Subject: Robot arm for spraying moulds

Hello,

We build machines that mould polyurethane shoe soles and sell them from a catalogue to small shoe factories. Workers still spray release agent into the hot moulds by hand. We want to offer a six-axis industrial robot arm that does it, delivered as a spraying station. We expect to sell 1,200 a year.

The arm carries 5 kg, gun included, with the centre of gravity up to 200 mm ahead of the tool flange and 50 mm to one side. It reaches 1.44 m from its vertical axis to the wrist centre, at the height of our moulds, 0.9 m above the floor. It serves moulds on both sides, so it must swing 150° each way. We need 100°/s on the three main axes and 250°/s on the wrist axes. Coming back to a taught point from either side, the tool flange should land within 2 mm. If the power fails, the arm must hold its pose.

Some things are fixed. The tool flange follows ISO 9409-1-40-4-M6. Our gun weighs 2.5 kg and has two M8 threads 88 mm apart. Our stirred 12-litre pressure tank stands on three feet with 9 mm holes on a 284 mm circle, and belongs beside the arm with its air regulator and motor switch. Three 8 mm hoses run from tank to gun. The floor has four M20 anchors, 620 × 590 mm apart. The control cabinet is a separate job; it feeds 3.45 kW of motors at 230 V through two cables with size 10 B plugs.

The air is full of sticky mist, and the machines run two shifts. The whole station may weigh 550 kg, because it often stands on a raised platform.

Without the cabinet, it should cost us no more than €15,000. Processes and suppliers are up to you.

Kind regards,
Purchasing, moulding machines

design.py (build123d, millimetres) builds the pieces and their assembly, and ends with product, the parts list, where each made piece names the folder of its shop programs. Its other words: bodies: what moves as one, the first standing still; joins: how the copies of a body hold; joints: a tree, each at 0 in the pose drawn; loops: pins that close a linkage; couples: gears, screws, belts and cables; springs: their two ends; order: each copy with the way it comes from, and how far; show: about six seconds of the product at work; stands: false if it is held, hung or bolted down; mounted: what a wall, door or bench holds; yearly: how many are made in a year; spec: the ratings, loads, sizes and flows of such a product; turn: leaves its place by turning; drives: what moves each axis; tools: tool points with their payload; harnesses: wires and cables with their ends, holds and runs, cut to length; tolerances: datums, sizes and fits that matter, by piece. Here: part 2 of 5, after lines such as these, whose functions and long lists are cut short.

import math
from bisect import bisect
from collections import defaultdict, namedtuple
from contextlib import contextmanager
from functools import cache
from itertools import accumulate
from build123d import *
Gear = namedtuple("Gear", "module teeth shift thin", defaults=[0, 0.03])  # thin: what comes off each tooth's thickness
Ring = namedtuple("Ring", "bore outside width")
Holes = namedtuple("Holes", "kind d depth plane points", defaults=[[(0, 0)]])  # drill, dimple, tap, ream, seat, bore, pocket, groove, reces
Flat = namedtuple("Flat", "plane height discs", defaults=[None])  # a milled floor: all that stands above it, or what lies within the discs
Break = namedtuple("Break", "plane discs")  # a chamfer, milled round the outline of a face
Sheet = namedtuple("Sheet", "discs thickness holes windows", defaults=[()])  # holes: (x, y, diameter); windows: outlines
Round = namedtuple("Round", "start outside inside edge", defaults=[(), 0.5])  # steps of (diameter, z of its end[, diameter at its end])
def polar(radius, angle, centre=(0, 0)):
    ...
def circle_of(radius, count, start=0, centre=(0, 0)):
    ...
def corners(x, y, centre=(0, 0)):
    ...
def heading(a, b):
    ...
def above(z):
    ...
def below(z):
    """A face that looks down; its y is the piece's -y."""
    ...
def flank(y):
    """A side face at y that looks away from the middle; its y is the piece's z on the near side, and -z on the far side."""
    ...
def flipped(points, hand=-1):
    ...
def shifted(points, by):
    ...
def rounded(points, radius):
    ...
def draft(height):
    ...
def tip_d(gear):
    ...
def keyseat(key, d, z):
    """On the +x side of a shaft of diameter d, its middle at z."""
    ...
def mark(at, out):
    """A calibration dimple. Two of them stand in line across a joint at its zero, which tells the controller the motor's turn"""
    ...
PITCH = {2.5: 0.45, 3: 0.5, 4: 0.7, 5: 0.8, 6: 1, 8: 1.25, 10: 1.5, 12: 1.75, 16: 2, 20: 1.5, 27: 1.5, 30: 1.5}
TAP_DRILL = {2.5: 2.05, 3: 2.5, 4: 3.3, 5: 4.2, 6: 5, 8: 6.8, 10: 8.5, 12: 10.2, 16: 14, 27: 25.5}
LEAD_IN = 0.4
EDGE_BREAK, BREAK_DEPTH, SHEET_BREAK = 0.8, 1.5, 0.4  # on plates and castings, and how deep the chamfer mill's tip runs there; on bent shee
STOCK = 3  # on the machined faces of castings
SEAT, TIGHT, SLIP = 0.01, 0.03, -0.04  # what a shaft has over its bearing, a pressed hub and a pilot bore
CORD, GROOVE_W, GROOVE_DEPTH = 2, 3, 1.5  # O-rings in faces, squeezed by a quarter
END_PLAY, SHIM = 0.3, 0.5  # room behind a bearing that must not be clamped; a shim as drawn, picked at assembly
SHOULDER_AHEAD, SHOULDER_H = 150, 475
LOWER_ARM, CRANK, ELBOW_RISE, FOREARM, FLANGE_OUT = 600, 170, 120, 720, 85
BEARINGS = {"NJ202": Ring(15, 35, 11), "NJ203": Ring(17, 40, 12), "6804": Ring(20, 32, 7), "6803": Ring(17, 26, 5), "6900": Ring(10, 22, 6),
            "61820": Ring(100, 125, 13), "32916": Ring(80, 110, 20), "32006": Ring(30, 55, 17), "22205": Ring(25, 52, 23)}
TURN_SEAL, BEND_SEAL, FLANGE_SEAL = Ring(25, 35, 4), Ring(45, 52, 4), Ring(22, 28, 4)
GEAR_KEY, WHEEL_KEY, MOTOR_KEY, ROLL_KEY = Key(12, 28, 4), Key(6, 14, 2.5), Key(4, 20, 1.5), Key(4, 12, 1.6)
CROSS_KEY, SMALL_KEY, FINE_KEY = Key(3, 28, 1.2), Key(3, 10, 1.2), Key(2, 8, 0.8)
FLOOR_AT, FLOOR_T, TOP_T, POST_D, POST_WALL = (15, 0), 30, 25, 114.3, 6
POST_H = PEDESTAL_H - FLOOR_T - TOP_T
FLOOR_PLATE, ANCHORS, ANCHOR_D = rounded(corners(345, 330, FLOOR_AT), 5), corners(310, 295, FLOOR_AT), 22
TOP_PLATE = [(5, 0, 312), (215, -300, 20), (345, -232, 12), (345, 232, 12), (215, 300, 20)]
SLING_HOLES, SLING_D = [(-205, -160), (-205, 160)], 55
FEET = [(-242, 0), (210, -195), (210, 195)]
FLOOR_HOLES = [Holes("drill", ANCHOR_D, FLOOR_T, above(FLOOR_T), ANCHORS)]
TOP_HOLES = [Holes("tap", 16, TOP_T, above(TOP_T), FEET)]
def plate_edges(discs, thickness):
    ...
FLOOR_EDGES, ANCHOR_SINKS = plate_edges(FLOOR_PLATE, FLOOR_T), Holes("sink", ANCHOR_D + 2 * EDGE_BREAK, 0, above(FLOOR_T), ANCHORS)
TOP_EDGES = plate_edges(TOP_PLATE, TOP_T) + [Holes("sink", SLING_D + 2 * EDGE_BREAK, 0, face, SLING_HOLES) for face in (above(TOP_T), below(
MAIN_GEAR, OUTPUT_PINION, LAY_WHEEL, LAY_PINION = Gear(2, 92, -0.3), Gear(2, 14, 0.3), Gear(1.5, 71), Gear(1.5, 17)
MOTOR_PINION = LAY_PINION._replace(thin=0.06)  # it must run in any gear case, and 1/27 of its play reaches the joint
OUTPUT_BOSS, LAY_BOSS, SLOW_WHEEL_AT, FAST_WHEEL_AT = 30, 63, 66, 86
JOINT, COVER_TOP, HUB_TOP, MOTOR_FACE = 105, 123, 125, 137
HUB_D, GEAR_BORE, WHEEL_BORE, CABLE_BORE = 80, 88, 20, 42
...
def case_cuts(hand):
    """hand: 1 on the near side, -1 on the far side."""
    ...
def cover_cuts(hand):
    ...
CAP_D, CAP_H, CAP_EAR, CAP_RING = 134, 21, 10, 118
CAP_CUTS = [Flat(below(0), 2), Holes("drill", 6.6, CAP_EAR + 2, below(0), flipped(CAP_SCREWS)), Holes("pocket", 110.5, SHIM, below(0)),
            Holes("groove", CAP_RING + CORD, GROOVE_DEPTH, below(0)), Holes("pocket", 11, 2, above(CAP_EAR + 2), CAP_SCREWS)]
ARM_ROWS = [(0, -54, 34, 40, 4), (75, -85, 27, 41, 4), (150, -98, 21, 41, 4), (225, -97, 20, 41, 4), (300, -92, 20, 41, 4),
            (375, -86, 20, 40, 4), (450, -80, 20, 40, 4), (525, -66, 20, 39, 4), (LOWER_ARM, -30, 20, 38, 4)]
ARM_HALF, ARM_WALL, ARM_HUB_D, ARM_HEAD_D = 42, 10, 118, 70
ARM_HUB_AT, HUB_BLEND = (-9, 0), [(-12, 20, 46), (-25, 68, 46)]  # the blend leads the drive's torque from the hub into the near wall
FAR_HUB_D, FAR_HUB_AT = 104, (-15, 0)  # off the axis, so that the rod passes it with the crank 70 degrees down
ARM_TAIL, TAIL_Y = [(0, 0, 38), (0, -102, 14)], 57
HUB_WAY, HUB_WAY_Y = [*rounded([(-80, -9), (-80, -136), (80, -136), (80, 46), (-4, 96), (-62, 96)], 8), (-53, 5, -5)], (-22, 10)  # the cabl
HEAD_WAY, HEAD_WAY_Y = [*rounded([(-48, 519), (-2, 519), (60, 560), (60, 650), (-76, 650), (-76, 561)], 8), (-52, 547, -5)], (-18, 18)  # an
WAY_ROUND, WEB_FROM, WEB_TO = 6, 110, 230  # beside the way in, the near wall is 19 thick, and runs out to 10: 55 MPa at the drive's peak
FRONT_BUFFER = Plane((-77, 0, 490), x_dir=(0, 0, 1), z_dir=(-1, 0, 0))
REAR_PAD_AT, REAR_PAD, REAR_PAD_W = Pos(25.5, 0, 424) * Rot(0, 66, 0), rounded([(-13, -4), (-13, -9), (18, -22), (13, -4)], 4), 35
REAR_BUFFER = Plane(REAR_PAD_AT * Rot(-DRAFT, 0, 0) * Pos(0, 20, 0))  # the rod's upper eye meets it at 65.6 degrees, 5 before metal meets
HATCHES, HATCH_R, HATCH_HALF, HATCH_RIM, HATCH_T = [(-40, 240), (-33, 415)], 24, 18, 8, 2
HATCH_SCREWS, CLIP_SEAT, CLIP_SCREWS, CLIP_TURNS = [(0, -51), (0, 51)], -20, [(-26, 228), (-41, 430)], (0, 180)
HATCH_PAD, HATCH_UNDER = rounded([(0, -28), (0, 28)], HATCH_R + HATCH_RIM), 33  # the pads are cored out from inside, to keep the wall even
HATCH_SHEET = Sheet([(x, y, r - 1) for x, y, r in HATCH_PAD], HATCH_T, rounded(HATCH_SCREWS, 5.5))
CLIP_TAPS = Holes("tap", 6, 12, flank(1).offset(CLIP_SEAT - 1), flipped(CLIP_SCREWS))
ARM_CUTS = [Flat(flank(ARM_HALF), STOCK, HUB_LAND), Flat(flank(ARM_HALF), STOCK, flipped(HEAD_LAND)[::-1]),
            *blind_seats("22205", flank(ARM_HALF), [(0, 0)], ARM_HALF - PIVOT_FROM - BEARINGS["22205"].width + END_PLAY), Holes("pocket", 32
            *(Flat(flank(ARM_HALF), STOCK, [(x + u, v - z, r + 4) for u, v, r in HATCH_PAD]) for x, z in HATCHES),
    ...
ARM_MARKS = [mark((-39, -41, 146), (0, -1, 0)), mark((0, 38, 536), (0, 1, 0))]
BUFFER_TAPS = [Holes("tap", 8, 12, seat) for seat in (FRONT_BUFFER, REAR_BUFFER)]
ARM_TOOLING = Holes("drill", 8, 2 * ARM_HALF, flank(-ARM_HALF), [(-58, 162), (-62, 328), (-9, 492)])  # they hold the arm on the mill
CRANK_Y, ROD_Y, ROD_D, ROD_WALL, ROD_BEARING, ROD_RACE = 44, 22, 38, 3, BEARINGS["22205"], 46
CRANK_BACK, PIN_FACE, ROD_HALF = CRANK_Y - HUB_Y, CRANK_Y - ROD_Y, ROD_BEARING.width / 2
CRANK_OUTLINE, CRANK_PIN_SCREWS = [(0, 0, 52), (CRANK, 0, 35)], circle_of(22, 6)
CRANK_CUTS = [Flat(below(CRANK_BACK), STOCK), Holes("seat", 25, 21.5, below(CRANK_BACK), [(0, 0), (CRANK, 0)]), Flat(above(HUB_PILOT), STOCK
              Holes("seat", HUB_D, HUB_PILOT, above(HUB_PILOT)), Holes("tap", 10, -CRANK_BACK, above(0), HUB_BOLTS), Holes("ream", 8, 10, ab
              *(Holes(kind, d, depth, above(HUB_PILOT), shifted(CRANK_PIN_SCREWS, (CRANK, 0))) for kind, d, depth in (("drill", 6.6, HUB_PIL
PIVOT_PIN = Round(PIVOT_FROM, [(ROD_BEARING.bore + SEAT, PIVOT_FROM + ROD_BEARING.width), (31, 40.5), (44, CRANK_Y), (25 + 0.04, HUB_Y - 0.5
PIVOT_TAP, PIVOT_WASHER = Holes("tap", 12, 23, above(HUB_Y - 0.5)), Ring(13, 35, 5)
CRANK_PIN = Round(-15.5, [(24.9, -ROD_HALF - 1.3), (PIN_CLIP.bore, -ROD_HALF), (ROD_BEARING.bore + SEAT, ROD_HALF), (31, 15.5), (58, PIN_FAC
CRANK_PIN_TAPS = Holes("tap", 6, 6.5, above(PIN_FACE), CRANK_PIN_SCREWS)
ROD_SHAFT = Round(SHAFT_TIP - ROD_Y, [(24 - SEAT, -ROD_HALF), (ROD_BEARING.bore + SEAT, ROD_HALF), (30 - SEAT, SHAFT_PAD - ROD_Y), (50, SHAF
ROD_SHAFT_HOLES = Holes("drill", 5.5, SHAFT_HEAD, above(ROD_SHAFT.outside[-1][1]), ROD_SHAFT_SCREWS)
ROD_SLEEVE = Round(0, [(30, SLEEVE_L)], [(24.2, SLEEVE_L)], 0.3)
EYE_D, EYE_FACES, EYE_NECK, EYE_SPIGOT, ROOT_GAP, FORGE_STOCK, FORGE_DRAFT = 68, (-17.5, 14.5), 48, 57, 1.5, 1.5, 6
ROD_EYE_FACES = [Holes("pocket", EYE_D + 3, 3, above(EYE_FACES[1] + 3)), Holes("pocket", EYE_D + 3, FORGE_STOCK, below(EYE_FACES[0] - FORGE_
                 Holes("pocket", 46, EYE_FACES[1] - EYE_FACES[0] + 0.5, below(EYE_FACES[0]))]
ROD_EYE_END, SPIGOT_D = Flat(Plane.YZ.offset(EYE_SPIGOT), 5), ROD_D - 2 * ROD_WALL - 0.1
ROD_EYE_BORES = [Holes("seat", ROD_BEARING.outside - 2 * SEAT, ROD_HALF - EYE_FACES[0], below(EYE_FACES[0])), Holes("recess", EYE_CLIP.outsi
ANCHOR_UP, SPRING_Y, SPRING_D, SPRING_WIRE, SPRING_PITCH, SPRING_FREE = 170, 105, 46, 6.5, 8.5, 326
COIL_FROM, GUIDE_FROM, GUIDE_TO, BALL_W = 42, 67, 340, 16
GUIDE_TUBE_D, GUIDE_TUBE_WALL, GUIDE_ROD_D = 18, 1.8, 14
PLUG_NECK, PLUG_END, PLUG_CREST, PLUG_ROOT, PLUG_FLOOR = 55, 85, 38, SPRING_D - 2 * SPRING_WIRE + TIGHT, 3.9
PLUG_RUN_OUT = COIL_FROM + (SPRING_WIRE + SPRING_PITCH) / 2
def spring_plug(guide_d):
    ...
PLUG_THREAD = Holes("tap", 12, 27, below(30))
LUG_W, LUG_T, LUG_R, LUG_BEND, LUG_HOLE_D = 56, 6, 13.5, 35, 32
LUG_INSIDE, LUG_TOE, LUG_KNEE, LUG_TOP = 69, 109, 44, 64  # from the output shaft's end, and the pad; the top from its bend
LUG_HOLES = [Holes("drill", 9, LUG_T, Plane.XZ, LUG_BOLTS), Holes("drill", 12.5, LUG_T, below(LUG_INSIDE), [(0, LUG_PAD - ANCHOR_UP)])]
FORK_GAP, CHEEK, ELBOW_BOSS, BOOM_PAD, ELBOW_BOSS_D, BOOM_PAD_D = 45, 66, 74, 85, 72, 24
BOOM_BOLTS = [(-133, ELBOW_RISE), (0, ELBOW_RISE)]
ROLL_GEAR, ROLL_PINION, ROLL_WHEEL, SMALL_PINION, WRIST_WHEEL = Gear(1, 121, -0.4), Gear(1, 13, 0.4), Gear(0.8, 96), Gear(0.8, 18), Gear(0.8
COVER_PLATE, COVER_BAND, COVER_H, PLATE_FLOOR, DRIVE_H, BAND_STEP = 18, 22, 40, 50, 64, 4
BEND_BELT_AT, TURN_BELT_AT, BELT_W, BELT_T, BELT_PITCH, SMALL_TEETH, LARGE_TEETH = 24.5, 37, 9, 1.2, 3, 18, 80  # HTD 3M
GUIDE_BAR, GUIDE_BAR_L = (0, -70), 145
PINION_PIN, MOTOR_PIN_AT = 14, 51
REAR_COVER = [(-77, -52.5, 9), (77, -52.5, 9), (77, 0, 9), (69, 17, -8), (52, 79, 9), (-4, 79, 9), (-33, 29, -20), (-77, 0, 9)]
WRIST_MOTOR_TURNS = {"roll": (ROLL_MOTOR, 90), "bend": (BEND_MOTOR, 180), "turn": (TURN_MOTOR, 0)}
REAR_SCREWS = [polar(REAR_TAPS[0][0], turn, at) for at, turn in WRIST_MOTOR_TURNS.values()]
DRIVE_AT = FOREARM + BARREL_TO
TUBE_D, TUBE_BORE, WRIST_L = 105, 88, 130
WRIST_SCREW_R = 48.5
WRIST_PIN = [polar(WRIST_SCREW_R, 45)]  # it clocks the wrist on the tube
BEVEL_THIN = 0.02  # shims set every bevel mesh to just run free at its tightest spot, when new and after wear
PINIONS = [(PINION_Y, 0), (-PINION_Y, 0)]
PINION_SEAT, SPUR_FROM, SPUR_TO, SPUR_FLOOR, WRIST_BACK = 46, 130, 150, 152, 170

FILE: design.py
OUTER_SHAFT_KEYSEAT = keyseat(SMALL_KEY, 16, DRIVE_AT + BEND_BELT_AT + 5)
INNER_FROM, INNER_TO = 121, DRIVE_AT + PLATE_FLOOR + 5
INNER_SHAFT = Round(INNER_FROM, [(8, INNER_TO)], edge=0.3)
INNER_SHAFT_CUTS = [keyseat(FINE_KEY, 8, DRIVE_AT + TURN_BELT_AT + BELT_W / 2), Holes("drill", 3, 8, Plane.YZ.offset(4), [(0, INNER_FROM + 18 - PINION_PIN)])]
PULLEY_SPACER = Round(TURN_BELT_AT + BELT_W + 1, [(10.5, PLATE_FLOOR)], [(8.1, PLATE_FLOOR)], 0.2)
SMALL_PINION_HOLE = Holes("drill", 3, 12, Plane.YZ.offset(6), [(0, PINION_PIN)])
WRIST_WHEEL_BLANK = Round(0, [(tip_d(WRIST_WHEEL), 8), (18, SPUR_TO - SPUR_FROM)], [(10, SPUR_TO - SPUR_FROM)], 0.3)
BEVEL_SHANK = Round(42, [(15, PINION_SEAT - SHIM), (12 + SEAT, 54), (11.8, SPUR_FROM), (10.02, SPUR_FLOOR - SHIM), (8 + SEAT / 2, SPUR_FLOOR + 5)], edge=0.3)
BEVEL_KEYSEAT = keyseat(SMALL_KEY, 10, (SPUR_FROM + SPUR_TO) / 2)
WRIST_D, WRIST_SIDE, CHAMBER_D, CHAMBER_FLOOR, SLOT_HALF, BEND_RANGE = 100, 46, 83, 28.5, 24, 115
SIDE_SCREWS = circle_of(45.5, 6, 30)
WRIST_END = Plane.YZ.offset(WRIST_L)
GEAR_CAP_SCREWS, GEAR_CAP_DOWEL, GEAR_CAP_PLATE = corners(13, 35), [(0, 36)], 160
WRIST_CUTS = [*(cut for side in (-1, 1) for cut in (Holes("pocket", WRIST_D + 3, 8, flank(side * (WRIST_SIDE + 8))), Holes("seat", CHAMBER_D, WRIST_SIDE - CHAMBER_FLOOR, flank(side * WRIST_SIDE)),
                                                    Holes("seat", (BEND_SEAL if side > 0 else TURN_SEAL).outside, 9, flank(side * CHAMBER_FLOOR)), Holes("tap", 3, 7, flank(side * WRIST_SIDE), SIDE_SCREWS))),
              Flat(WRIST_END, 5), Holes("seat", TUBE_BORE + 1, 3, WRIST_END), Holes("drill", 5.5, 13, WRIST_END, circle_of(WRIST_SCREW_R, 4)), Holes("drill", 3, 7, WRIST_END, WRIST_PIN),
              Holes("tap", 4, 9, WRIST_END.offset(-3), GEAR_CAP_SCREWS), Holes("ream", 3, 6, WRIST_END.offset(-3), GEAR_CAP_DOWEL),
              Holes("bore", 28, 10, Plane.YZ.offset(56), PINIONS), Holes("pocket", 24, 11, Plane.YZ.offset(PINION_SEAT), PINIONS), Holes("pocket", 20, 3.2, Plane.YZ.offset(35), PINIONS),
              *(Flat(Plane(Rot(a, 0, 0) * Pos(95, 0, 43.5)), 9, rounded(corners(20, 4.5), 3)) for a in (0, 90, 180, 270))]
CHAMBER_PLUGS = Holes("tap", 6, 9, Plane(Rot(0, 210, 0) * Pos(0, 0, 50.4)), [(0, -37), (0, 37)])  # for grease
WRIST_MARK = mark((-50.6, 29, 0), (-1, 0, 0))
WRIST_SLOT = [Flat(Plane(Rot(0, side * (BEND_RANGE - 90) - 90, 0) * Pos(0, 0, -23.5)), 80, rounded(corners(70, SLOT_HALF - 11), 11)) for side in (-1, 1)]
SIDE_COVER = Round(43, [(CHAMBER_D + SLIP, WRIST_SIDE), (WRIST_D, 50), (80, 53, 62)], [(22, 49), (18, 50.5), (28, 53)])
SIDE_COVER_HOLES = [Holes("drill", 3.4, 4, above(50), SIDE_SCREWS), Holes("sink", 6.8, 0, above(50), SIDE_SCREWS)]
GEAR_CAP = Round(WRIST_L - 3, [(TUBE_BORE + 1 + SLIP, GEAR_CAP_PLATE), (36, WRIST_BACK)], [(21, WRIST_BACK - 5), (26, WRIST_BACK)])
GEAR_CAP_CUTS = [Flat(below(SPUR_FLOOR), SPUR_FLOOR - GEAR_CAP.start, rounded(PINIONS, 18.5)), *blind_seats("688", below(SPUR_FLOOR), PINIONS),
                 Holes("drill", 4.5, GEAR_CAP_PLATE - GEAR_CAP.start, below(GEAR_CAP.start), GEAR_CAP_SCREWS), Holes("ream", 3, 7, below(GEAR_CAP.start), flipped(GEAR_CAP_DOWEL))]

# Tilting body: z toward the flange, y along the bend axis
BODY_HALF, NECK_D, NECK_TO, MITRE_BACK = 23.5, 44, 67, 16.5
WHEEL_SCREWS, WHEEL_PINS, RETAINER_SCREWS = circle_of(16.5, 4, 45), circle_of(16.5, 2), circle_of(19, 4, 45)
BODY_CUTS = [Flat(flank(-BODY_HALF), 2), Holes("seat", 32, 7, flank(-BODY_HALF)), Holes("pocket", 29.5, 12, flank(-MITRE_BACK)),
             Flat(flank(BODY_HALF), 2), Holes("seat", 22, 3, flank(BODY_HALF)), Holes("pocket", 16, 26, flank(BODY_HALF - 3)), Holes("tap", 4, 8, flank(BODY_HALF), WHEEL_SCREWS),
             Holes("drill", 3, 7, flank(BODY_HALF), WHEEL_PINS),
             Flat(above(NECK_TO), 4), Holes("seat", 32, NECK_TO - MITRE_BACK, above(NECK_TO)), Holes("pocket", 30, 12, above(MITRE_BACK)), Holes("tap", 3, 8, above(NECK_TO), RETAINER_SCREWS)]
BODY_PLUG, BODY_MARK = Holes("tap", 6, 8.5, below(-22.7), [(0, 10)]), mark((0, NECK_D / 2, 54), (0, 1, 0))  # the first is for grease
SEAL_TRACK, BEVEL_WEB, BEVEL_BACK = 6, 10, 17  # from the apex; the lip seal's track is plunge-ground after hardening
BEND_WHEEL_HOLES = [Holes("drill", 4.5, 18, above(BEVEL_BACK), WHEEL_SCREWS), Holes("pocket", 8, 4.3, above(BEVEL_BACK), WHEEL_SCREWS), Holes("drill", 3, 18, above(BEVEL_BACK), WHEEL_PINS)]
MITRE_FACE, CROSS_TURN = 10, 60
CROSS_SHAFT = Round(-49, [(10 + SEAT, -MITRE_FACE), (13, BODY_HALF - 3), (10 + SEAT, 49)], edge=0.3)
CROSS_KEYSEAT = keyseat(CROSS_KEY, 10, -25.5)
# On the bend wheel's side the body runs on two bearings side by side, which share the tooth force and the roll's moment; the first also centres the wheel
PAIR_FROM, PAIR_MIDDLE, PAIR_TO = (BODY_HALF - 3 + k * BEARINGS["6900"].width for k in range(3))
CROSS_SPACER = Round(PAIR_TO, [(13.5, SIDE_COVER.start - SHIM)], [(10.1, SIDE_COVER.start - SHIM)], 0.3)
NECK_SPACER = Round(BODY_HALF, [(31.9, NECK_TO - 7)], [(28, NECK_TO - 7)], 0.3)
RETAINER_TO = NECK_TO + 5
RETAINER = Round(NECK_TO, [(NECK_D, RETAINER_TO)], [(FLANGE_SEAL.outside, RETAINER_TO)], 0.3)
RETAINER_HOLES = Holes("drill", 3.4, RETAINER_TO - NECK_TO, above(RETAINER_TO), RETAINER_SCREWS)
# A central screw draws the flange onto the keyed stub of its mitre gear, and so shuts both bearings in between them
STUB_D, STUB_TO, SCREW_SEAT, FLANGE_WASHER = 12, 64, 72, Ring(6.4, 17, 3)
STUB_KEYSEAT, STUB_TAP = keyseat(MOTOR_KEY, STUB_D, 36), Holes("tap", 6, 13, above(STUB_TO))
# Tool flange to ISO 9409-1-40-4-M6
TOOL_FLANGE = Round(BODY_HALF + SHIM, [(19.8, NECK_TO - 7), (20 + SEAT, NECK_TO), (FLANGE_SEAL.bore, RETAINER_TO + 0.6), (30, FLANGE_OUT - 9), (50, FLANGE_OUT)],
                    [(STUB_D, SCREW_SEAT), (17.5, FLANGE_OUT - 6.5), (25, FLANGE_OUT)])
TOOL_SCREWS, TOOL_DOWEL = circle_of(20, 4, 45), [(20, 0)]
FLANGE_MARK = mark((0, 25, 80.5), (0, 1, 0))
FLANGE_CUTS = [Holes("tap", 6, 9, above(FLANGE_OUT), TOOL_SCREWS), Holes("ream", 6, 9, above(FLANGE_OUT), TOOL_DOWEL)]

# Spray gun and its adapter, from the flange's face: x forward
ADAPTER, ADAPTER_T, GUN_SCREWS = [(6, 0, 44), (-40, 0, 26)], 16, [(38, 0), (-50, 0)]
GUN_HEAD, GUN_SLANT = 24, 10
ADAPTER_CUTS = [Flat(below(0), 2), Holes("ream", 6, 9, below(0), TOOL_DOWEL), Holes("drill", 6.6, ADAPTER_T + 2, below(0), TOOL_SCREWS), Holes("drill", 9, ADAPTER_T + 2, below(0), GUN_SCREWS),
                Flat(above(ADAPTER_T), 2), Holes("pocket", 11, 8, above(ADAPTER_T), TOOL_SCREWS)]

# Hose boom, in the elbow housing's frame
BOOM_T, BOOM_R, BOOM_TOP, BOOM_FROM, BOOM_TO = 4, 6, ELBOW_RISE + 130, -186, 403
BOOM_HALF, BOOM_LIP = BOOM_PAD + 2 * BOOM_T, 40
BOOM_SIDE = [(BOOM_FROM + 3, ELBOW_RISE - 5), (-140, ELBOW_RISE - 51), (-19, ELBOW_RISE - 51), (15, ELBOW_RISE - 15), (15, BOOM_TOP - 14), (BOOM_FROM + 3, BOOM_TOP - 14)]
BOOM_CHEEK = Sheet(rounded(BOOM_SIDE, 3), BOOM_T, rounded(BOOM_BOLTS + [(-67, ELBOW_RISE + 39), (-67, ELBOW_RISE - 39)], 9))
CLAMPS_X, SIDE_CLAMP = (-167, 267), (378, BOOM_TOP - 27)
CLAMP, CLAMP_BORE, CLAMP_SCREWS = (30, 42, 33), 18, [(0, -13), (0, 13)]  # DIN 3015-1, size 2
BOOM_HOLES = [Holes("pocket", 6.6, BOOM_T, flank(-BOOM_HALF), shifted([(y, x) for x, y in CLAMP_SCREWS], SIDE_CLAMP)),
              Holes("pocket", 6.6, BOOM_T, above(BOOM_TOP), [(x, y) for x in CLAMPS_X for _, y in CLAMP_SCREWS])]
GUN_BARB = (-62, 0, 62)

# Electrics in the base
SOCKETS, SOCKET_WINDOW, SOCKET_SCREWS, SOCKET_H = [(0, -10), (0, 62)], (60, 35), corners(41.5, 16), 28  # heavy-duty size 10 B: power, signals
SOCKET_FLANGE, LOCK_PINS = 5.5, corners(22, 11, (0, SOCKET_H - 1))
BRAKE_BUTTON, AIR_INLET, EARTH_STUD = (-15, -70), (-15, -108), (-15, 112)
EARTH_LUG = PLATE_T + 4.7  # the ring terminal lies between two nuts; the paint is masked under the first
BOARD_AT, BOARD, BOARD_T, BOARD_SCREWS, BOARD_LIFT = (312, 0), (70, 160), 1.6, corners(30, 75), 12
BATTERY_AT, BATTERY, BATTERY_SCREWS = (311, 112), (44, 52, 29), [(-27, 0), (27, 0)]
BASE_TIE = (150, 0)
GLIDE_FOIL = [(-20, 0, 155), (115, -110, 15), (115, 110, 15)]  # the harness's loop slides on it
STRIP_T, STRIP_R = 3, 3
# A cap on the deck turns with the frame. It keeps spray out of the shaft's bore and off its seal, and its gland holds the harness clear of the bore's mouth
MAST_D, MAST_H, MAST_T, MAST_WALL, MAST_EAR = 110, 29, 5, 4, 7
MAST_TOP = DECK_TOP + MAST_H
MAST_CUTS = [Flat(below(0), 2), Holes("drill", 5.5, MAST_EAR, below(0), MAST_SCREWS), Holes("pocket", 32.2, MAST_T + 0.5, above(MAST_H))]
TRUNK_D, ARM_TRUNK_D, GLAND_L = 25, 14, 22
CLIP_BORE, CLIP_W, CLIP_T, CLIP_REACH, ARM_LANE = 18, 15, 2, 18, -9
USER_T, USER_SOCKET, AIR_OUTLET, MOTOR_SOCKETS = 2, (19, -79), (45, -79), 9  # the last: how far a wrist motor's sockets lie off its axis
USER_PLATE = [REAR_COVER[0], (-14, -67.5, -6), (0, -73, 8), (*USER_SOCKET, 14), (*AIR_OUTLET, 14), *REAR_COVER[1:]]
USER_SHEET = Sheet(USER_PLATE, USER_T, rounded([GUIDE_BAR], 5.5) + rounded(REAR_SCREWS, 6.4) + rounded([USER_SOCKET, AIR_OUTLET], 16.2),
                   [rounded(corners(*((17, 5) if turn == 90 else (5, 17)), polar(MOTOR_SOCKETS, turn, at)), 2) for at, turn in WRIST_MOTOR_TURNS.values()])
BOTTOM_SHEET = Sheet(BOTTOM_COVER, BOTTOM_T, rounded(BOTTOM_SCREWS + [BASE_TIE], 5.5) + rounded(shifted(BOARD_SCREWS, BOARD_AT) + shifted(BATTERY_SCREWS, BATTERY_AT), 3.4))
CONNECTOR_SHEET = Sheet(PLATE_OUTLINE, PLATE_T, rounded(PLATE_SCREWS + [EARTH_STUD], 5.5) + rounded([BRAKE_BUTTON, AIR_INLET], 16.2),
                        [rounded(corners(SOCKET_WINDOW[0] / 2 - 2, SOCKET_WINDOW[1] / 2 - 2, at), 2) for at in SOCKETS])
SOCKET_TAPS = Holes("tap", 4, PLATE_T, above(PLATE_T), [p for at in SOCKETS for p in shifted(SOCKET_SCREWS, at)])

# Supply stand, from the floor under the tank's axis
STAND_AT, STAND_TURN, STAND_T = (760, 0), 17, 12
STAND_PLATE = rounded([(-150, -170), (185, -170), (185, 350), (-190, 350)], 5)
STAND_EDGES = plate_edges(STAND_PLATE, STAND_T)
STAND_POSTS, STAND_POST, STAND_H = [(-146, 130), (146, 130)], 50, 1035
HOOD_T, HOOD_R, HOOD_DEPTH, HOOD_H = 2, 2, 220, 285
TANK_D, TANK_H, TANK_LID_D, TANK_FEET = 254, 335, 320, circle_of(142, 3, 110)
TANK_OUTLET, LEVEL_SWITCH, STIRRER_SCREWS = (112, 20), (-101, -22), circle_of(40, 4, 45)
SWITCH_AT, SWITCH_SCREWS, FILTER_AT, FILTER_SCREWS = (-66, -140), [(0, -76), (0, 76)], (215, -100), [(-45, 22), (45, 22)]
SWITCH_GLANDS, GLAND_TIP = [(24, 45), (-24, 20)], 84
STAND_HALF, STAND_FRONT = STAND_POSTS[1][0] + STAND_POST / 2, STAND_POSTS[1][1] - STAND_POST / 2
STAND_PANEL = Sheet(rounded(corners(STAND_HALF - 12, HOOD_H / 2 - 3, (0, -HOOD_H / 2 - 1)), 2), HOOD_T, rounded(shifted(SWITCH_SCREWS, SWITCH_AT), 5.5))


# ---------------------------------------------------------------- features that many pieces share

def outline(discs, inset=0.0):
    """A closed line drawn anticlockwise round discs (x, y, radius); a negative radius is a hollow corner."""
    discs = [(x, y, r - inset) for x, y, r in discs]
    if len(discs) == 1:
        return Wire.make_circle(discs[0][2], Plane((*discs[0][:2], 0)))
    normals = [heading(a, b) - math.degrees(math.acos((a[2] - b[2]) / math.dist(a[:2], b[:2]))) for a, b in zip(discs, discs[1:] + discs[:1])]
    edges = []
    for k, (a, b) in enumerate(zip(discs, discs[1:] + discs[:1])):
        sweep_angle = (normals[k] - normals[k - 1]) % 360 - 360 * (a[2] < 0)
        edges.append(Edge.make_three_point_arc(*(polar(a[2], normals[k - 1] + sweep_angle * f, a) for f in (0, 0.5, 1))))
        edges.append(Edge.make_line(polar(a[2], normals[k], a), polar(b[2], normals[k], b)))
    return Wire(edges)


def stack(discs, levels, plane=Plane.XY):
    """A body on one outline, through levels of (height, inset)."""
    if len(levels) == 2 and levels[0][1] == levels[1][1]:
        return Solid.extrude(plane.offset(levels[0][0]) * Face(outline(discs, levels[0][1])), plane.z_dir * (levels[1][0] - levels[0][0]))
    return Solid.make_loft([plane.offset(z) * outline(discs, inset) for z, inset in levels], ruled=True)


def drafted(discs, root, tip, inset=0.0, plane=Plane.XY, edge=0.0):
    """A body that narrows by the draft from root to tip, where its edge may be rounded."""
    body = stack(discs, [(root, inset), (tip, inset + draft(tip - root))], plane)
    rim = [e for e in body.edges() if abs(plane.to_local_coords(e.position_at(0.5)).Z - tip) < 1e-4]
    return body.fillet(edge, rim) if edge else body


def spun(points, plane=Plane.XY):
    """A body of revolution about the plane's z, from points (radius, z)."""
    return plane * Solid.revolve(Face(Wire.make_polygon([(r, 0, z) for r, z in points])), 360, Axis.Z)


def bosses(points, d, root, tip, plane=Plane.XY, edge=0.0):
    """Drafted round bosses, d across at the tip."""
    back = math.copysign(edge, root - tip)
    end = [(d / 2, tip + back), (d / 2 - edge, tip)] if edge else [(d / 2, tip)]
    boss = spun([(0, root), (d / 2 + draft(tip - root), root), *end, (0, tip)])
    return [plane * (Pos(x, y) * boss) for x, y in points]


def pilot_depth(holes):
    return holes.depth + 3 * PITCH[holes.d]


def cutters(*patterns):
    """What mills, drills, taps, reamers and boring tools take away."""
    tools = []
    for h in patterns:
        if isinstance(h, Flat):
            tools.append(stack(h.discs or rounded(corners(900, 900), 1), [(0, 0), (h.height + 0.5, 0)], h.plane))
            continue
        if isinstance(h, Break):
            tip = EDGE_BREAK - BREAK_DEPTH
            outer, inner = (stack(h.discs, [(-BREAK_DEPTH, foot), (1, foot + side * (BREAK_DEPTH + 1))], h.plane) for side, foot in ((-1, tip - 0.1), (1, tip)))
            tools.append(outer.cut(inner))
            continue
        r, point = h.d / 2, math.tan(math.radians(31 if h.kind == "dimple" else 20))
        if h.kind == "tap":
            core = TAP_DRILL[h.d] / 2
            side = [(r, -h.depth), (core, -h.depth), (core, -pilot_depth(h)), (0, -pilot_depth(h) - core * point)]
        elif h.kind == "ream":
            side = [(r, -h.depth), (r - 0.1, -h.depth), (r - 0.1, -h.depth - 1), (0, -h.depth - 1 - (r - 0.1) * point)]
        elif h.kind in ("drill", "dimple"):
            side = [(r, -h.depth), (0, -h.depth - r * point)]
        elif h.kind == "sink":
            side = [(0, -r)]
        else:
            side = [(r, -h.depth), (0, -h.depth)]
        mouth = [(r + LEAD_IN, 0), (r, -LEAD_IN)] if h.kind in ("seat", "ream") else [(r, 0)]
        inner, outer = r - GROOVE_W / 2, r + GROOVE_W / 2
        tool = spun([(inner, 0), (outer, 0), (outer, -h.depth), (inner, -h.depth)] if h.kind == "groove" else [(0, 0), *mouth, *side])
        tools += [h.plane * (Pos(x, y) * tool) for x, y in h.points]
    return tools


def machine(*patterns):
    """Takes faces and holes from the part that is being built, one pattern after the other."""
    for pattern in patterns:
        add(cutters(pattern), mode=Mode.SUBTRACT, clean=False)


def stepped(start, steps, edge, hollow=False):
    """The line (radius, z) of turned steps, with a chamfer on each outer corner."""
    line, z = [], start
    for d, end, *taper in steps:
        line += [(d / 2, z), ((taper[0] if taper else d) / 2, end)]
        z = end
    line = [p for p, q in zip(line, [None] + line) if p != q]
    far = 1e3 if hollow else 0
    line, out = [(far, start), *line, (far, z)], []
    for a, b, c in zip(line, line[1:], line[2:]):
        before, after = math.dist(a, b), math.dist(b, c)
        turn = ((b[0] - a[0]) * (c[1] - b[1]) - (b[1] - a[1]) * (c[0] - b[0])) / (before * after) * (-1 if hollow else 1)
        if turn > 0.99 and b[0] > 0 and edge and min(before, after) > 2 * edge - 0.01:
            out += [tuple(v + (u - v) * edge / before for u, v in zip(a, b)), tuple(v + (w - v) * edge / after for v, w in zip(b, c))]
        else:
            out.append(b)
    return out


def turned(shape, plane=Plane.XY):
    """A turned body; an inside step of diameter 0 is solid."""
    skin = stepped(shape.start, shape.outside, shape.edge)
    bore = stepped(shape.start, shape.inside or [(0, skin[-1][1])], shape.edge, hollow=True)
    return spun(skin + bore[::-1], plane)


def flank_points(gear, flare=0):
    """(radius, half the tooth's angle in degrees) from root to tip, on an involute of 20 degrees; under the base circle it may flare."""
    pitch, angle = gear.module * gear.teeth / 2, math.radians(20)
    base, tip = pitch * math.cos(angle), tip_d(gear) / 2
    root = tip - 2.25 * gear.module
    thick = gear.module * (math.pi / 2 + 2 * gear.shift * math.tan(angle)) - gear.thin
    low = max(root, base)
    radii = [root] * (root < base - 0.02) + [low, low + 0.4 * (tip - low), tip]
    rolls = [math.acos(min(1, base / r)) for r in radii]
    return [(r, math.degrees(thick / (2 * pitch) + math.tan(angle) - angle - math.tan(a) + a + flare * max(base / r - 1, 0))) for r, a in zip(radii, rolls)]


def tooth_gaps(gear, z0, z1):
    """The ring that a hob takes from a blank; a tooth points along +x."""
    side, edges, step = flank_points(gear), [], 360 / gear.teeth
    for k in range(gear.teeth):
        rise, fall = ([polar(r, k * step + way * half) for r, half in side] for way in (-1, 1))
        edges += [Edge.make_three_point_arc(*rise[-3:]), Edge.make_three_point_arc(*fall[-3:])]
        edges += [Edge.make_line(*points[:2]) for points in (rise, fall) if len(side) == 4]
        peak = polar(side[-1][0] + 0.3, k * step)
        edges += [Edge.make_line(rise[-1], peak), Edge.make_line(peak, fall[-1]), Edge.make_line(fall[0], polar(side[0][0], (k + 1) * step - side[0][1]))]
    return Solid.extrude(above(z0) * Face(Wire.make_circle(side[-1][0] + 1), [Wire(edges)]), (0, 0, z1 - z0))


def cone_of(bevel):
    """Pitch angle and cone distance of a bevel gear whose apex is the origin and whose back lies toward +z."""
    angle = math.atan2(bevel.teeth, bevel.mate)
    return angle, bevel.module * bevel.teeth / (2 * math.sin(angle))


def bevel_rim(bevel):
    """The toothed rim as points (radius, z): under the toe, toe, heel, under the heel."""
    angle, cone = cone_of(bevel)
    heel = [(cone * math.sin(angle) + h * math.cos(angle), cone * math.cos(angle) - h * math.sin(angle)) for h in (bevel.module * (bevel.shift + k) for k in (1, -1.4))]
    return [tuple(v * (1 - bevel.face / cone) for v in p) for p in heel[::-1]] + heel


def bevel_flank(bevel):
    """One side of the gap that lies along +x, at the heel: points from root to tip."""
    angle, cone = cone_of(bevel)
    spur = Gear(bevel.module, bevel.teeth / math.cos(angle), bevel.shift, BEVEL_THIN)
    points = [Vector(*polar(r * math.cos(angle), 180 / bevel.teeth - half / math.cos(angle)), cone / math.cos(angle) - r * math.sin(angle)) for r, half in flank_points(spur, 0.2)]
    return [p * (cone / p.dot(Vector(math.sin(angle), 0, math.cos(angle)))) for p in points]


def bevel_gaps(bevel):
    left = bevel_flank(bevel)
    left.append(left[-1] + (left[-1] - left[-2]) * 0.5)
    right = [Vector(p.X, -p.Y, p.Z) for p in left]
    sections = []
    for f in (0.85 - bevel.face / cone_of(bevel)[1], 1.005):
        a, b = [p * f for p in left], [p * f for p in right]
        edges = [Edge.make_line(a[0], b[0]), Edge.make_line(a[-1], b[-1])]
        for side in (a, b):
            edges += [Edge.make_three_point_arc(*side[-4:-1]), Edge.make_line(*side[-2:])] + [Edge.make_line(*side[:2])] * (len(side) == 5)
        sections.append(Wire(edges))
    gap = Solid.make_loft(sections, ruled=True)
    return [Rot(0, 0, 360 * k / bevel.teeth) * gap for k in range(bevel.teeth)]


def meshed(gear, at, turn, mate, mate_at):
    """How far the mate is turned when its gap meets the gear's tooth."""
    line = heading(at, mate_at)
    return (line + 180 + 180 / mate.teeth + (line - turn) * gear.teeth / mate.teeth) % (360 / mate.teeth)


def keyway_reach(key, d):
    return d / 2 + key.proud + 0.2


def keyway(key, d, z0, z1):
    return Solid.make_box(keyway_reach(key, d), key.width, z1 - z0, Plane((0, -key.width / 2, z0)))


def section(z, x0, x1, half, fullness):
    """A cast section at height z, from x0 to x1 and half to each side of the parting y = 0, with its draft."""
    middle, deep, edges = (x0 + x1) / 2, (x1 - x0) / 2, []
    for wide in (half, -half):
        turns = [k * math.pi / 400 for k in range(401)]
        rise = [math.sin(t) ** (2 / fullness) if 0 < k < 400 else 0 for k, t in enumerate(turns)]
        fine = [Vector(middle + (deep - draft(half) * r) * math.copysign(abs(math.cos(t)) ** (2 / fullness), math.cos(t)), wide * r, z) for t, r in zip(turns, rise)]
        run = [0, *accumulate((b - a).length for a, b in zip(fine, fine[1:]))]
        spots = [(bisect(run, run[-1] * k / 12) - 1, run[-1] * k / 12) for k in range(1, 12)]
        points = [fine[0], *(fine[i] + (fine[i + 1] - fine[i]) * ((s - run[i]) / (run[i + 1] - run[i])) for i, s in spots), fine[-1]]
        ways = [Vector(-draft(half), way * wide, 0).normalized() * (run[-1] / 12) for way in (1, -1)]
        edges.append(Edge.make_spline(points, ways, parameters=list(range(13)), scale=False))
    return Wire(edges)


def sculpted(rows, wall=0.0):
    """A smooth body along z through rows (z, x0, x1, half width, fullness), or the room inside its wall."""
    return Solid.make_loft([section(z, x0 + wall, x1 - wall, half - wall, fullness) for z, x0, x1, half, fullness in rows])


# ---------------------------------------------------------------- pedestal and base

def make_floor_plate():
    with BuildPart() as plate:
        with BuildSketch():
            add(Face(outline(FLOOR_PLATE)))
        extrude(amount=FLOOR_T)
        machine(*FLOOR_HOLES, ANCHOR_SINKS, *FLOOR_EDGES)
    return plate.part


def tube(d, wall, start, end):
    with BuildPart() as piece:
        with BuildSketch(above(start)):
            Circle(d / 2)
            if wall:
                Circle(d / 2 - wall, mode=Mode.SUBTRACT)
        extrude(amount=end - start)
    return piece.part


def make_pedestal_post():
    return tube(POST_D, POST_WALL, 0, POST_H)


def make_top_plate():
    with BuildPart() as plate:
        with BuildSketch():
            add(Face(outline(TOP_PLATE)))
            with Locations(*SLING_HOLES):
                Circle(SLING_D / 2, mode=Mode.SUBTRACT)
        extrude(amount=TOP_T)
        machine(*TOP_HOLES, *TOP_EDGES)
    return plate.part


def machined(blank, *patterns):
    with BuildPart() as piece:
        add(blank)
        machine(*patterns)
    return piece.part

@cache
def base_room(wash=0):
    """The hollow under the base, with its ribs and screw bosses, to which the core box adds wash on their diameter."""
    low = BASE_UNDER - STOCK
    box = drafted(BOX_PLAN, low, BASE_BOX_H - BASE_WALL, 8).cut(*cutters(Flat(SLOPE.offset(-15), 200)))
    taper = draft(BASE_BOSS - RIB_UNDER)
    collar = [(COLLAR_INSIDE, BASE_BOSS), (COLLAR_INSIDE + taper, RIB_UNDER), (COLLAR_OUTSIDE - taper, RIB_UNDER), (COLLAR_OUTSIDE, BASE_BOSS)]
    with BuildPart() as room:
        add([box.cut(*bosses([(0, 0)], 2 * (BOX_FRONT + BASE_WALL), BASE_BOX_H, BASE_RIM - BASE_WALL)), drafted(SLOPE_WINDOW, 70, 180)])
        add(drafted(BASE_PLINTH, low, BASE_RIM - BASE_WALL, BASE_WALL, edge=4))
        add(spun([(0, 80), (203, 80), (122, 101), (0, 101)]))
        add(spun([(0, BASE_BOSS), *collar, (82, 78), (116, 78), (120, 102), (0, 102)]), mode=Mode.SUBTRACT)
        add([drafted(rounded([polar(70, a), polar(230, a)], 5.5), 102, RIB_UNDER) for a in (50, 115, 180, 245, 310)], mode=Mode.SUBTRACT)
        add(bosses(BOTTOM_SCREWS, 20 + wash, 102, low) + bosses([(-STOP_RADIUS - 6, 0)], 48, 102, RIB_UNDER), mode=Mode.SUBTRACT)
    return room.part


@cache
def base_skin():
    low = BASE_UNDER - STOCK
    box = drafted(BOX_PLAN, low, BASE_BOX_H, edge=6).cut(*cutters(Flat(SLOPE, 200)))
    with BuildPart() as base:
        add(box.cut(*bosses([(0, 0)], 2 * BOX_FRONT, BASE_BOX_H + 1, BASE_RIM)))
        add(drafted(BASE_PLINTH, low, BASE_RIM, edge=10))
        add(spun([(0, 90), (204, 90), (122, 111), (0, 111)]))
        add(drafted(rounded([(130, -186), (362, -178), (362, 178), (130, 186)], 10), low, 16, edge=3))
        add(drafted([(*FEET[0], 24), (-200, 0, 40)], low, FOOT_H + STOCK, edge=4))
        add([drafted([(x, y, 24), (x, 0.85 * y, 34)], low, FOOT_H + STOCK, edge=4) for x, y in FEET[1:]])
        add(bosses([(-STOP_RADIUS, 0)], 40, 88, STOP_FOOT, edge=2))
        add(spun([(47, 112), (48, BASE_RIM + STOCK), (RING_LAND - 1, BASE_RIM + STOCK), (RING_LAND + 1, 88), (108, 88), (110, 112)]), mode=Mode.SUBTRACT)
        add(spun([(0, WAIST_AT + HUB_PILOT + STOCK), (60, WAIST_AT + HUB_PILOT + STOCK), (60, 112), (0, 112)]), mode=Mode.SUBTRACT)
    return base.part


def make_base():
    spigot = (WAIST_RING.bore + SLIP) / 2
    with BuildPart() as base:
        add(base_skin())
        add(base_room(), mode=Mode.SUBTRACT)
        add(spun([(spigot, BASE_RIM), (RING_LAND + 5, BASE_RIM), (RING_LAND + 5, 112), (spigot, 112)]), mode=Mode.SUBTRACT)
        machine(*BASE_CUTS, SLOPE_TAPS, BOX_TAPS, BONDING_TAP, FUNNEL_TAPS, BASE_MARK, BASE_TOOLING)
    return base.part


def funnel_section():
    neck, top = (CABLE_BORE - 0.2) / 2, BASE_BOSS + FUNNEL_NECK
    with BuildSketch() as wall:
        with BuildLine():
            throat = Polyline((FUNNEL_D / 2, 0), (FUNNEL_D / 2, FUNNEL_SEAT), (FUNNEL_FLANGE / 2, FUNNEL_SEAT), (FUNNEL_FLANGE / 2, BASE_BOSS), (neck, BASE_BOSS),
                              (neck, top), (neck - 1, top), (FUNNEL_BORE / 2, top - 6), (FUNNEL_BORE / 2, BASE_BOSS + 4))
            flare = JernArc(throat @ 1, (0, -1), FUNNEL_FLARE, 72)
            Line(flare @ 1, throat @ 0)
        make_face()
        split(bisect_by=Plane((0, FUNNEL_LIP, 0), z_dir=(0, 1, 0)))
        fillet(wall.vertices().group_by(Axis.Y)[0], 3)
    return wall.face()


def make_cable_funnel():
    with BuildPart() as funnel:
        with BuildSketch(Plane.XZ):
            add(funnel_section())
        revolve(axis=Axis.Z)
        machine(FUNNEL_HOLES)
    return funnel.part


def make_stop_pin():
    return machined(turned(STOP_PIN))


def make_locating_sleeve():
    return machined(turned(SLEEVE))


# ---------------------------------------------------------------- turning frame and shoulder

def bowl(bottom, wall):
    """The frame swells from the round foot on the bearing to the square rim under the gear cases."""
    foot, rim, wires = FRAME_UNDER - STOCK, DECK_UNDER + STOCK, []
    for k in range(4):
        z = bottom + (rim - bottom) * k / 3
        t = (z - foot) / (rim - foot)
        swell = t * (1.5 - 0.5 * t)
        wires.append(above(z) * outline([tuple(u + (v - u) * swell for u, v in zip(a, b)) for a, b in zip(BOWL_FOOT, BOWL_RIM)], wall))
    return Solid.make_loft(wires)


def frame_room():
    top, shelf_floor = DECK_UNDER + STOCK, WAIST_AT + LAY_BOSS
    with BuildPart() as room:
        add(bowl(FRAME_FLOOR, FRAME_WALL + 1))
        add(drafted(SHELF, top, shelf_floor, FRAME_WALL, edge=3))
        add(bosses([WAIST_OUTPUT], 52, top, FRAME_FLOOR))
        add(bosses(DECK_BOLTS + DECK_DOWELS, 22, FRAME_FLOOR, top), mode=Mode.SUBTRACT)
    return room.part


def frame_skin():
    top, shelf_floor = DECK_UNDER + STOCK, WAIST_AT + LAY_BOSS
    with BuildPart() as frame:
        add(bowl(FRAME_UNDER - STOCK, 0))
        add(drafted(SHELF, top, SHELF_UNDER, edge=7))
        add(bosses([WAIST_OUTPUT], 68, shelf_floor, FRAME_UNDER + 2, edge=4))
        add(drafted(rounded([(70, 0), WAIST_LAY, WAIST_OUTPUT], 27), shelf_floor, SHELF_UNDER - 10, edge=3))
        add(drafted(SUMP_BOSS, top, FRAME_FLOOR - 12, -2, edge=3))
        add(bosses([STOP_LUG], STOP_LUG_D, shelf_floor, STOP_LUG_TIP, edge=3))
    return frame.part


def make_turning_frame():
    return hollowed(frame_skin(), frame_room(), *FRAME_CUTS, *SUMP_DRAIN, FRAME_MARK)


@cache
def deck_casting():
    low, top = DECK_UNDER - STOCK, DECK_TOP + STOCK
    with BuildPart() as deck:
        add([drafted(BOWL_RIM, low, top, edge=3), drafted(SHELF, low, top, edge=3)])
        add([drafted(rounded(corners(32, 28, (-24, side * 108)), 10), top, DECK_UNDER + 8, edge=3) for side in (-1, 1)], mode=Mode.SUBTRACT)
        add(Pos(*WAIST_MOTOR) * drafted(MOTOR_SQUARE, top - 1, WAIST_AT + MOTOR_FACE + STOCK, -0.5))
        add(bosses([(0, 0)], 84, top, low), mode=Mode.SUBTRACT)
    return deck.part


def make_frame_deck():
    return machined(deck_casting(), *DECK_CUTS, DECK_HOLES, FILLER_TAP, GUARD_TAPS)


def handed(shape, hand):
    return shape if hand > 0 else mirror(shape, Plane.XZ, mode=Mode.PRIVATE)


def hollowed(skin, room, *patterns):
    with BuildPart() as casting:
        add(skin)
        add(room, mode=Mode.SUBTRACT)
        machine(*patterns)
    return casting.part


def case_room(hand, wash=0):
    """The oil space with its bosses, to which the core box adds wash on their diameter."""
    top = JOINT + STOCK
    with BuildPart() as room:
        add(drafted(CASE_CORE, top, CASE_FLOOR, CASE_WALL, edge=5))
        add(bosses(RIM_BOLTS + RIM_DOWELS, 18 + wash, CASE_FLOOR - 1, top + 1), mode=Mode.SUBTRACT)
        add(drafted([(0, 0, 65), (*CASE_OUTPUT, 31)], CASE_FLOOR, OUTPUT_BOSS, edge=3), mode=Mode.SUBTRACT)
        add(bosses([CASE_LAY], 54 + wash, CASE_FLOOR, LAY_BOSS, edge=2), mode=Mode.SUBTRACT)
        add(drafted([(*TUNNEL, 22), (186, CASE_FOOT, 14), (222, CASE_FOOT, 14), (222, -196, 14)], CASE_FLOOR, top), mode=Mode.SUBTRACT)
        add(drafted([(CASE_FOOT_X[0] + SHOULDER_AHEAD, CASE_FOOT + y, 13) for y in (0, 20)], CASE_FLOOR, 84), mode=Mode.SUBTRACT)
        add(drafted(rounded([(-16, 128), (16, 128)], 14), CASE_FLOOR, top), mode=Mode.SUBTRACT)
        if hand > 0:
            add([drafted([(x, y, 15), (1.2 * x, y, 18)], CASE_FLOOR - 1, STOP_BOSS, edge=2) for x, y in ARM_STOPS], mode=Mode.SUBTRACT)
        add(bosses([(0, 0)], 91, OUTPUT_BOSS, -16) + bosses([CASE_LAY], 24, LAY_BOSS, CASE_FLOOR + 4, edge=3))
    return handed(room.part, hand)


def case_skin(hand):
    with BuildPart() as case:
        add(drafted(CASE, JOINT + STOCK, CASE_BACK, edge=12))
        add(drafted(rounded(corners(24, 6, (0, LUG_PAD - 8)), 6), JOINT + STOCK, 54, edge=3))
    return handed(case.part, hand)


def make_arm_gear_case():
    return hollowed(case_skin(1), case_room(1), *case_cuts(1), breather_tap(1), ARM_STOP_HOLES, CASE_MARK)


def make_crank_gear_case():
    return hollowed(case_skin(-1), case_room(-1), *case_cuts(-1), breather_tap(-1))


def cover_room(hand):
    with BuildPart() as room:
        add(drafted([(0, 0, 116), (-108, -244, -142), (66, -210, 12), (150, -210, 12), (152, -78, 44)], JOINT - STOCK, COVER_TOP - 9, edge=3))
        add(drafted([(0, 0, 82), (*CASE_MOTOR, 72), (*CASE_LAY, 30)], COVER_TOP, JOINT - STOCK), mode=Mode.SUBTRACT)
        add(bosses(RIM_BOLTS + COVER_TAPS, BOLT_LAND, COVER_TOP, JOINT - STOCK - 1), mode=Mode.SUBTRACT)
    return handed(room.part, hand)


def cover_skin(hand):
    low, motor = JOINT - STOCK, Pos(*CASE_MOTOR) * Rot(0, 0, TRAIN_ANGLE)
    with BuildPart() as cover:
        add(drafted(CASE, low, COVER_TOP, edge=13))
        add(spun([(0, COVER_TOP - 1), (92, COVER_TOP - 1), (70, HUB_TOP + 2), (0, HUB_TOP + 2)]))
        add(bosses(CAP_SCREWS, 20, COVER_TOP - 1, HUB_TOP + STOCK) + bosses([CASE_OUTPUT], 58, COVER_TOP - 1, COVER_TOP + 12, edge=3))
        add(motor * drafted(MOTOR_SQUARE, COVER_TOP - 3, MOTOR_FACE + STOCK, -0.5))
        add(bosses([(0, 0)], 102, HUB_TOP + STOCK, low), mode=Mode.SUBTRACT)
    return handed(cover.part, hand)


def make_arm_case_cover():
    return hollowed(cover_skin(1), cover_room(1), *cover_cuts(1))


def make_crank_case_cover():
    return hollowed(cover_skin(-1), cover_room(-1), *cover_cuts(-1))


def cap_casting():
    with BuildPart() as cap:
        add(bosses([(0, 0)], CAP_D - 2, -2, CAP_H))
        fillet(cap.edges().group_by(Axis.Z)[-1], 6)
        add([drafted([(x, y, 9), (0.75 * x, 0.75 * y, 12)], -2, CAP_EAR + 2) for x, y in CAP_SCREWS])
        add(bosses([(0, 0)], 100, -2, CAP_H - 7, edge=3), mode=Mode.SUBTRACT)
    return cap.part


def make_hub_cap():
    return machined(cap_casting(), *CAP_CUTS)


def waist_cap_casting():
    with BuildPart() as cap:
        add(bosses([(0, 0)], MAST_D, -2, MAST_H))
        fillet(cap.edges().group_by(Axis.Z)[-1], 9)
        add([drafted([(x, y, 7), (0.75 * x, 0.75 * y, 10)], -2, MAST_EAR) for x, y in MAST_SCREWS])
        add(bosses([(0, 0)], MAST_D - 2 * MAST_WALL, -2, MAST_H - MAST_T, edge=2), mode=Mode.SUBTRACT)
    return cap.part


def make_waist_cap():
    return machined(waist_cap_casting(), *MAST_CUTS)


def lid_casting():
    with BuildPart() as lid:
        add(drafted(MOTOR_BOX, -2, LID_T, -1, edge=3))
        add(bosses([(0, 0)], 45, LID_T - 1, LID_T + 6, edge=3))
        add(drafted(LID_PAD, LID_T - 1, LID_T + 1))
        add(bosses([(0, 0)], 30, -2, 6, edge=2), mode=Mode.SUBTRACT)
    return lid.part


def make_motor_lid():
    return machined(lid_casting(), *LID_CUTS)


def toothed(blank, gear):
    """From where to where a blank has the gear's tip diameter."""
    k = [step[0] for step in blank.outside].index(tip_d(gear))
    return blank.outside[k - 1][1] if k else blank.start, blank.outside[k][1]


def spur(blank, gear, *patterns, key=None):
    with BuildPart() as piece:
        add(turned(blank))
        add(tooth_gaps(gear, *toothed(blank, gear)), mode=Mode.SUBTRACT, clean=False)
        if key:
            add(keyway(key, blank.inside[0][0], blank.start, blank.inside[-1][1]), mode=Mode.SUBTRACT)
        machine(*patterns)
    return piece.part


def make_output_shaft():
    return machined(turned(OUTPUT_SHAFT), *OUTPUT_SHAFT_CUTS)


def make_main_gear():
    return spur(MAIN_GEAR_BLANK, MAIN_GEAR, key=GEAR_KEY)


def make_output_pinion():
    return spur(OUTPUT_PINION_BLANK, OUTPUT_PINION, OUTPUT_PINION_KEYSEAT)


def make_lay_pinion():
    return spur(LAY_PINION_BLANK, LAY_PINION, LAY_PINION_KEYSEAT)


def make_lay_wheel():
    return spur(LAY_WHEEL_BLANK, LAY_WHEEL, key=WHEEL_KEY)


def make_motor_pinion():
    return spur(MOTOR_PINION_BLANK, MOTOR_PINION, key=MOTOR_KEY)


# ---------------------------------------------------------------- lower arm, crank, rod and springs

def across(discs, y0, y1):
    """A prism along y on an outline in x and z."""
    return stack(discs, [(-y1, 0), (-y0, 0)], Plane.XZ)


def both_ways(discs, half, edge=0.0):
    """A body on an outline in x and z, drafted to both sides of the parting y = 0."""
    return [drafted(discs, 0, side * half, plane=Plane.XZ, edge=edge) for side in (-1, 1)]


def barrel(at, d, near, far, edge=2.0):
    """A boss along y, from -near to far, drafted both ways."""
    waist = d / 2 + draft(max(near, far))
    ends = [[(0, y), (waist - draft(y) - edge, y), (waist - draft(y), y - math.copysign(edge, y))] for y in (-far, near)]
    return Plane.XZ * (Pos(*at) * spun([*ends[0], (waist, 0), *ends[1][::-1]]))


@cache
def arm_skin():
    with BuildPart() as arm:
        add(sculpted(ARM_ROWS))
        add(bosses([ARM_HUB_AT], ARM_HUB_D, 0, HUB_Y + HUB_PILOT + STOCK, Plane.XZ, 2))
        add(stack(HUB_BLEND, [(23, 0), (34, 4), (43, 26), (54, 40)], Plane.XZ))
        add(bosses([FAR_HUB_AT], FAR_HUB_D, 0, -ARM_HALF - STOCK, Plane.XZ, 2))
        add(drafted(ARM_TAIL, 0, TAIL_Y, plane=Plane.XZ, edge=2))
        add(barrel((0, LOWER_ARM), ARM_HEAD_D, ARM_HALF + STOCK, ARM_HALF + STOCK))
        add([Pos(x, 0, z) * drafted(HATCH_PAD, -20, -ARM_HALF - STOCK, -1, Plane.XZ) for x, z in HATCHES])
        add(spun([(0, -9), (20, -9), (14, 0), (0, 0)], FRONT_BUFFER))
        add(REAR_PAD_AT * drafted(REAR_PAD, 0, -REAR_PAD_W, plane=Plane.XZ, edge=1.5))
    return arm.part


@cache
def arm_room():
    near, ways = HUB_WAY_Y[0], [across(HUB_WAY, *HUB_WAY_Y), across(HEAD_WAY, *HEAD_WAY_Y)]
    with BuildPart() as room:
        add(sculpted(ARM_ROWS[1:-1], ARM_WALL))
        with BuildSketch(Plane.YZ):
            Polygon((near, 0), (near, WEB_FROM), (ARM_WALL - ARM_HALF, WEB_TO), (-ARM_HALF, 0), align=None)
        extrude(amount=120, both=True, mode=Mode.SUBTRACT)
        add([slot.fillet(WAY_ROUND, slot.edges().filter_by(Plane.XZ)) for slot in ways])
        add([across(rounded([(x, z - HATCH_HALF), (x, z + HATCH_HALF)], HATCH_R), 0, ARM_HALF + 20) for x, z in HATCHES])
        add([across([(x + u, z + v, r - HATCH_RIM / 2) for u, v, r in HATCH_PAD], 0, HATCH_UNDER) for x, z in HATCHES])
        add([spun([(0, 6), (26, 6), (11, -20), (0, -20)], seat) for seat in (FRONT_BUFFER, REAR_BUFFER)], mode=Mode.SUBTRACT)
        add([Pos(x, 0, z) * spun([(0, -CLIP_SEAT), (9, -CLIP_SEAT), (13, ARM_HALF), (0, ARM_HALF)], Plane.XZ) for x, z in CLIP_SCREWS], mode=Mode.SUBTRACT)
    return room.part


def make_lower_arm():
    with BuildPart() as arm:
        add(arm_skin())
        add(arm_room(), mode=Mode.SUBTRACT)
        machine(*ARM_CUTS, *BUFFER_TAPS, CLIP_TAPS, *ARM_MARKS, ARM_TOOLING)
    return arm.part


def make_hatch_cover():
    return flat_sheet(*HATCH_SHEET)


def crank_casting():
    return drafted(CRANK_OUTLINE, CRANK_BACK - STOCK, HUB_PILOT + STOCK, edge=3)


def make_crank():
    return machined(crank_casting(), *CRANK_CUTS)


def make_pivot_pin():
    return machined(turned(PIVOT_PIN), PIVOT_TAP)


def make_crank_pin():
    return machined(turned(CRANK_PIN), CRANK_PIN_TAPS)


def make_rod_shaft():
    return machined(turned(ROD_SHAFT), ROD_SHAFT_HOLES)


def make_rod_sleeve():
    return machined(turned(ROD_SLEEVE))


def eye_forging():
    slope, low, high = math.tan(math.radians(FORGE_DRAFT)), EYE_FACES[0] - FORGE_STOCK, EYE_FACES[1] + FORGE_STOCK
    waist, end = EYE_D / 2 + 1, EYE_SPIGOT + FORGE_STOCK
    with BuildPart() as eye:
        add(Rot(0, 0, 180) * spun([(0, low), (waist + low * slope, low), (waist, 0), (waist - high * slope, high), (0, high)]))
        fillet(eye.edges().filter_by(GeomType.CIRCLE), 3)
        add(spun([(0, 26), (8, 26), (ROD_D / 2, EYE_NECK - 2), (ROD_D / 2, end + 5), (0, end + 5)], Plane.YZ))
        fillet(eye.edges().filter_by(GeomType.BSPLINE), 6)
        for side in (-1, 1):
            split(bisect_by=Plane((end, 0, side * ROD_D / 2), z_dir=(-1, 0, -side * slope)))
    return eye.part


def make_rod_eye():
    with BuildPart() as eye:
        add(eye_forging())
        with BuildSketch(Plane.YZ.offset(EYE_NECK)):
            Circle(ROD_D)
            Circle(SPIGOT_D / 2, mode=Mode.SUBTRACT)
        extrude(amount=ROD_D, mode=Mode.SUBTRACT)
        machine(*ROD_EYE_FACES, ROD_EYE_END, *ROD_EYE_BORES)
    return eye.part


def make_rod_tube():
    return tube(ROD_D, ROD_WALL, EYE_NECK + ROOT_GAP, LOWER_ARM - EYE_NECK - ROOT_GAP)


def make_guide_tube():
    return tube(GUIDE_TUBE_D, GUIDE_TUBE_WALL, GUIDE_FROM, GUIDE_TO)


def make_guide_rod():
    return tube(GUIDE_ROD_D, 0, GUIDE_FROM, GUIDE_TO)


def screw_plug(guide_d):
    root, depth = PLUG_ROOT / 2, (PLUG_CREST - PLUG_ROOT) / 2 + 0.5
    mouth = PLUG_FLOOR / 2 + depth * math.tan(math.radians(30))
    with BuildPart() as turn:
        with BuildSketch(Plane.XZ):
            Polygon((root, -PLUG_FLOOR / 2), (root + depth, -mouth), (root + depth, mouth), (root, PLUG_FLOOR / 2), align=None)
        sweep(path=Edge.make_helix(SPRING_PITCH, SPRING_PITCH, root), is_frenet=True)
    with BuildPart() as plug:
        add(turned(spring_plug(guide_d)))
        for k in range(math.ceil((PLUG_END + mouth - PLUG_RUN_OUT) / SPRING_PITCH)):
            add(Pos(0, 0, PLUG_RUN_OUT + k * SPRING_PITCH) * Rot(0, 0, 180) * turn.part, mode=Mode.SUBTRACT, clean=False)
        machine(PLUG_THREAD)
    return plug.part


def make_lower_spring_plug():
    return screw_plug(GUIDE_TUBE_D)


def make_upper_spring_plug():
    return screw_plug(GUIDE_ROD_D)


def make_lifting_lug():
    """Its foot lies on y = 0; z runs outward as in the gear case."""
    mid, half = LUG_R + LUG_T / 2, LUG_T / 2
    with BuildPart() as lug:
        with BuildLine(Plane.YZ) as spine:
            foot = Line((half, LUG_TOE), (half, LUG_INSIDE + half + mid))
            heel = JernArc(foot @ 1, foot % 1, mid, 90)
            leg = Line(heel @ 1, (LUG_KNEE, LUG_INSIDE + half))
            knee = JernArc(leg @ 1, leg % 1, mid, LUG_BEND)
            PolarLine(knee @ 1, LUG_TOP, LUG_BEND)
        with BuildSketch(above(LUG_TOE)):
            Rectangle(LUG_W, LUG_T, align=(Align.CENTER, Align.MIN))
        sweep(path=spine.line)
        with Locations(Plane(spine.wire() @ (1 - LUG_W / 2 / spine.wire().length), z_dir=(0, *polar(1, LUG_BEND + 90)))):
            Cylinder(LUG_HOLE_D / 2, 2 * LUG_T, mode=Mode.SUBTRACT)
        machine(*LUG_HOLES)
    return lug.part
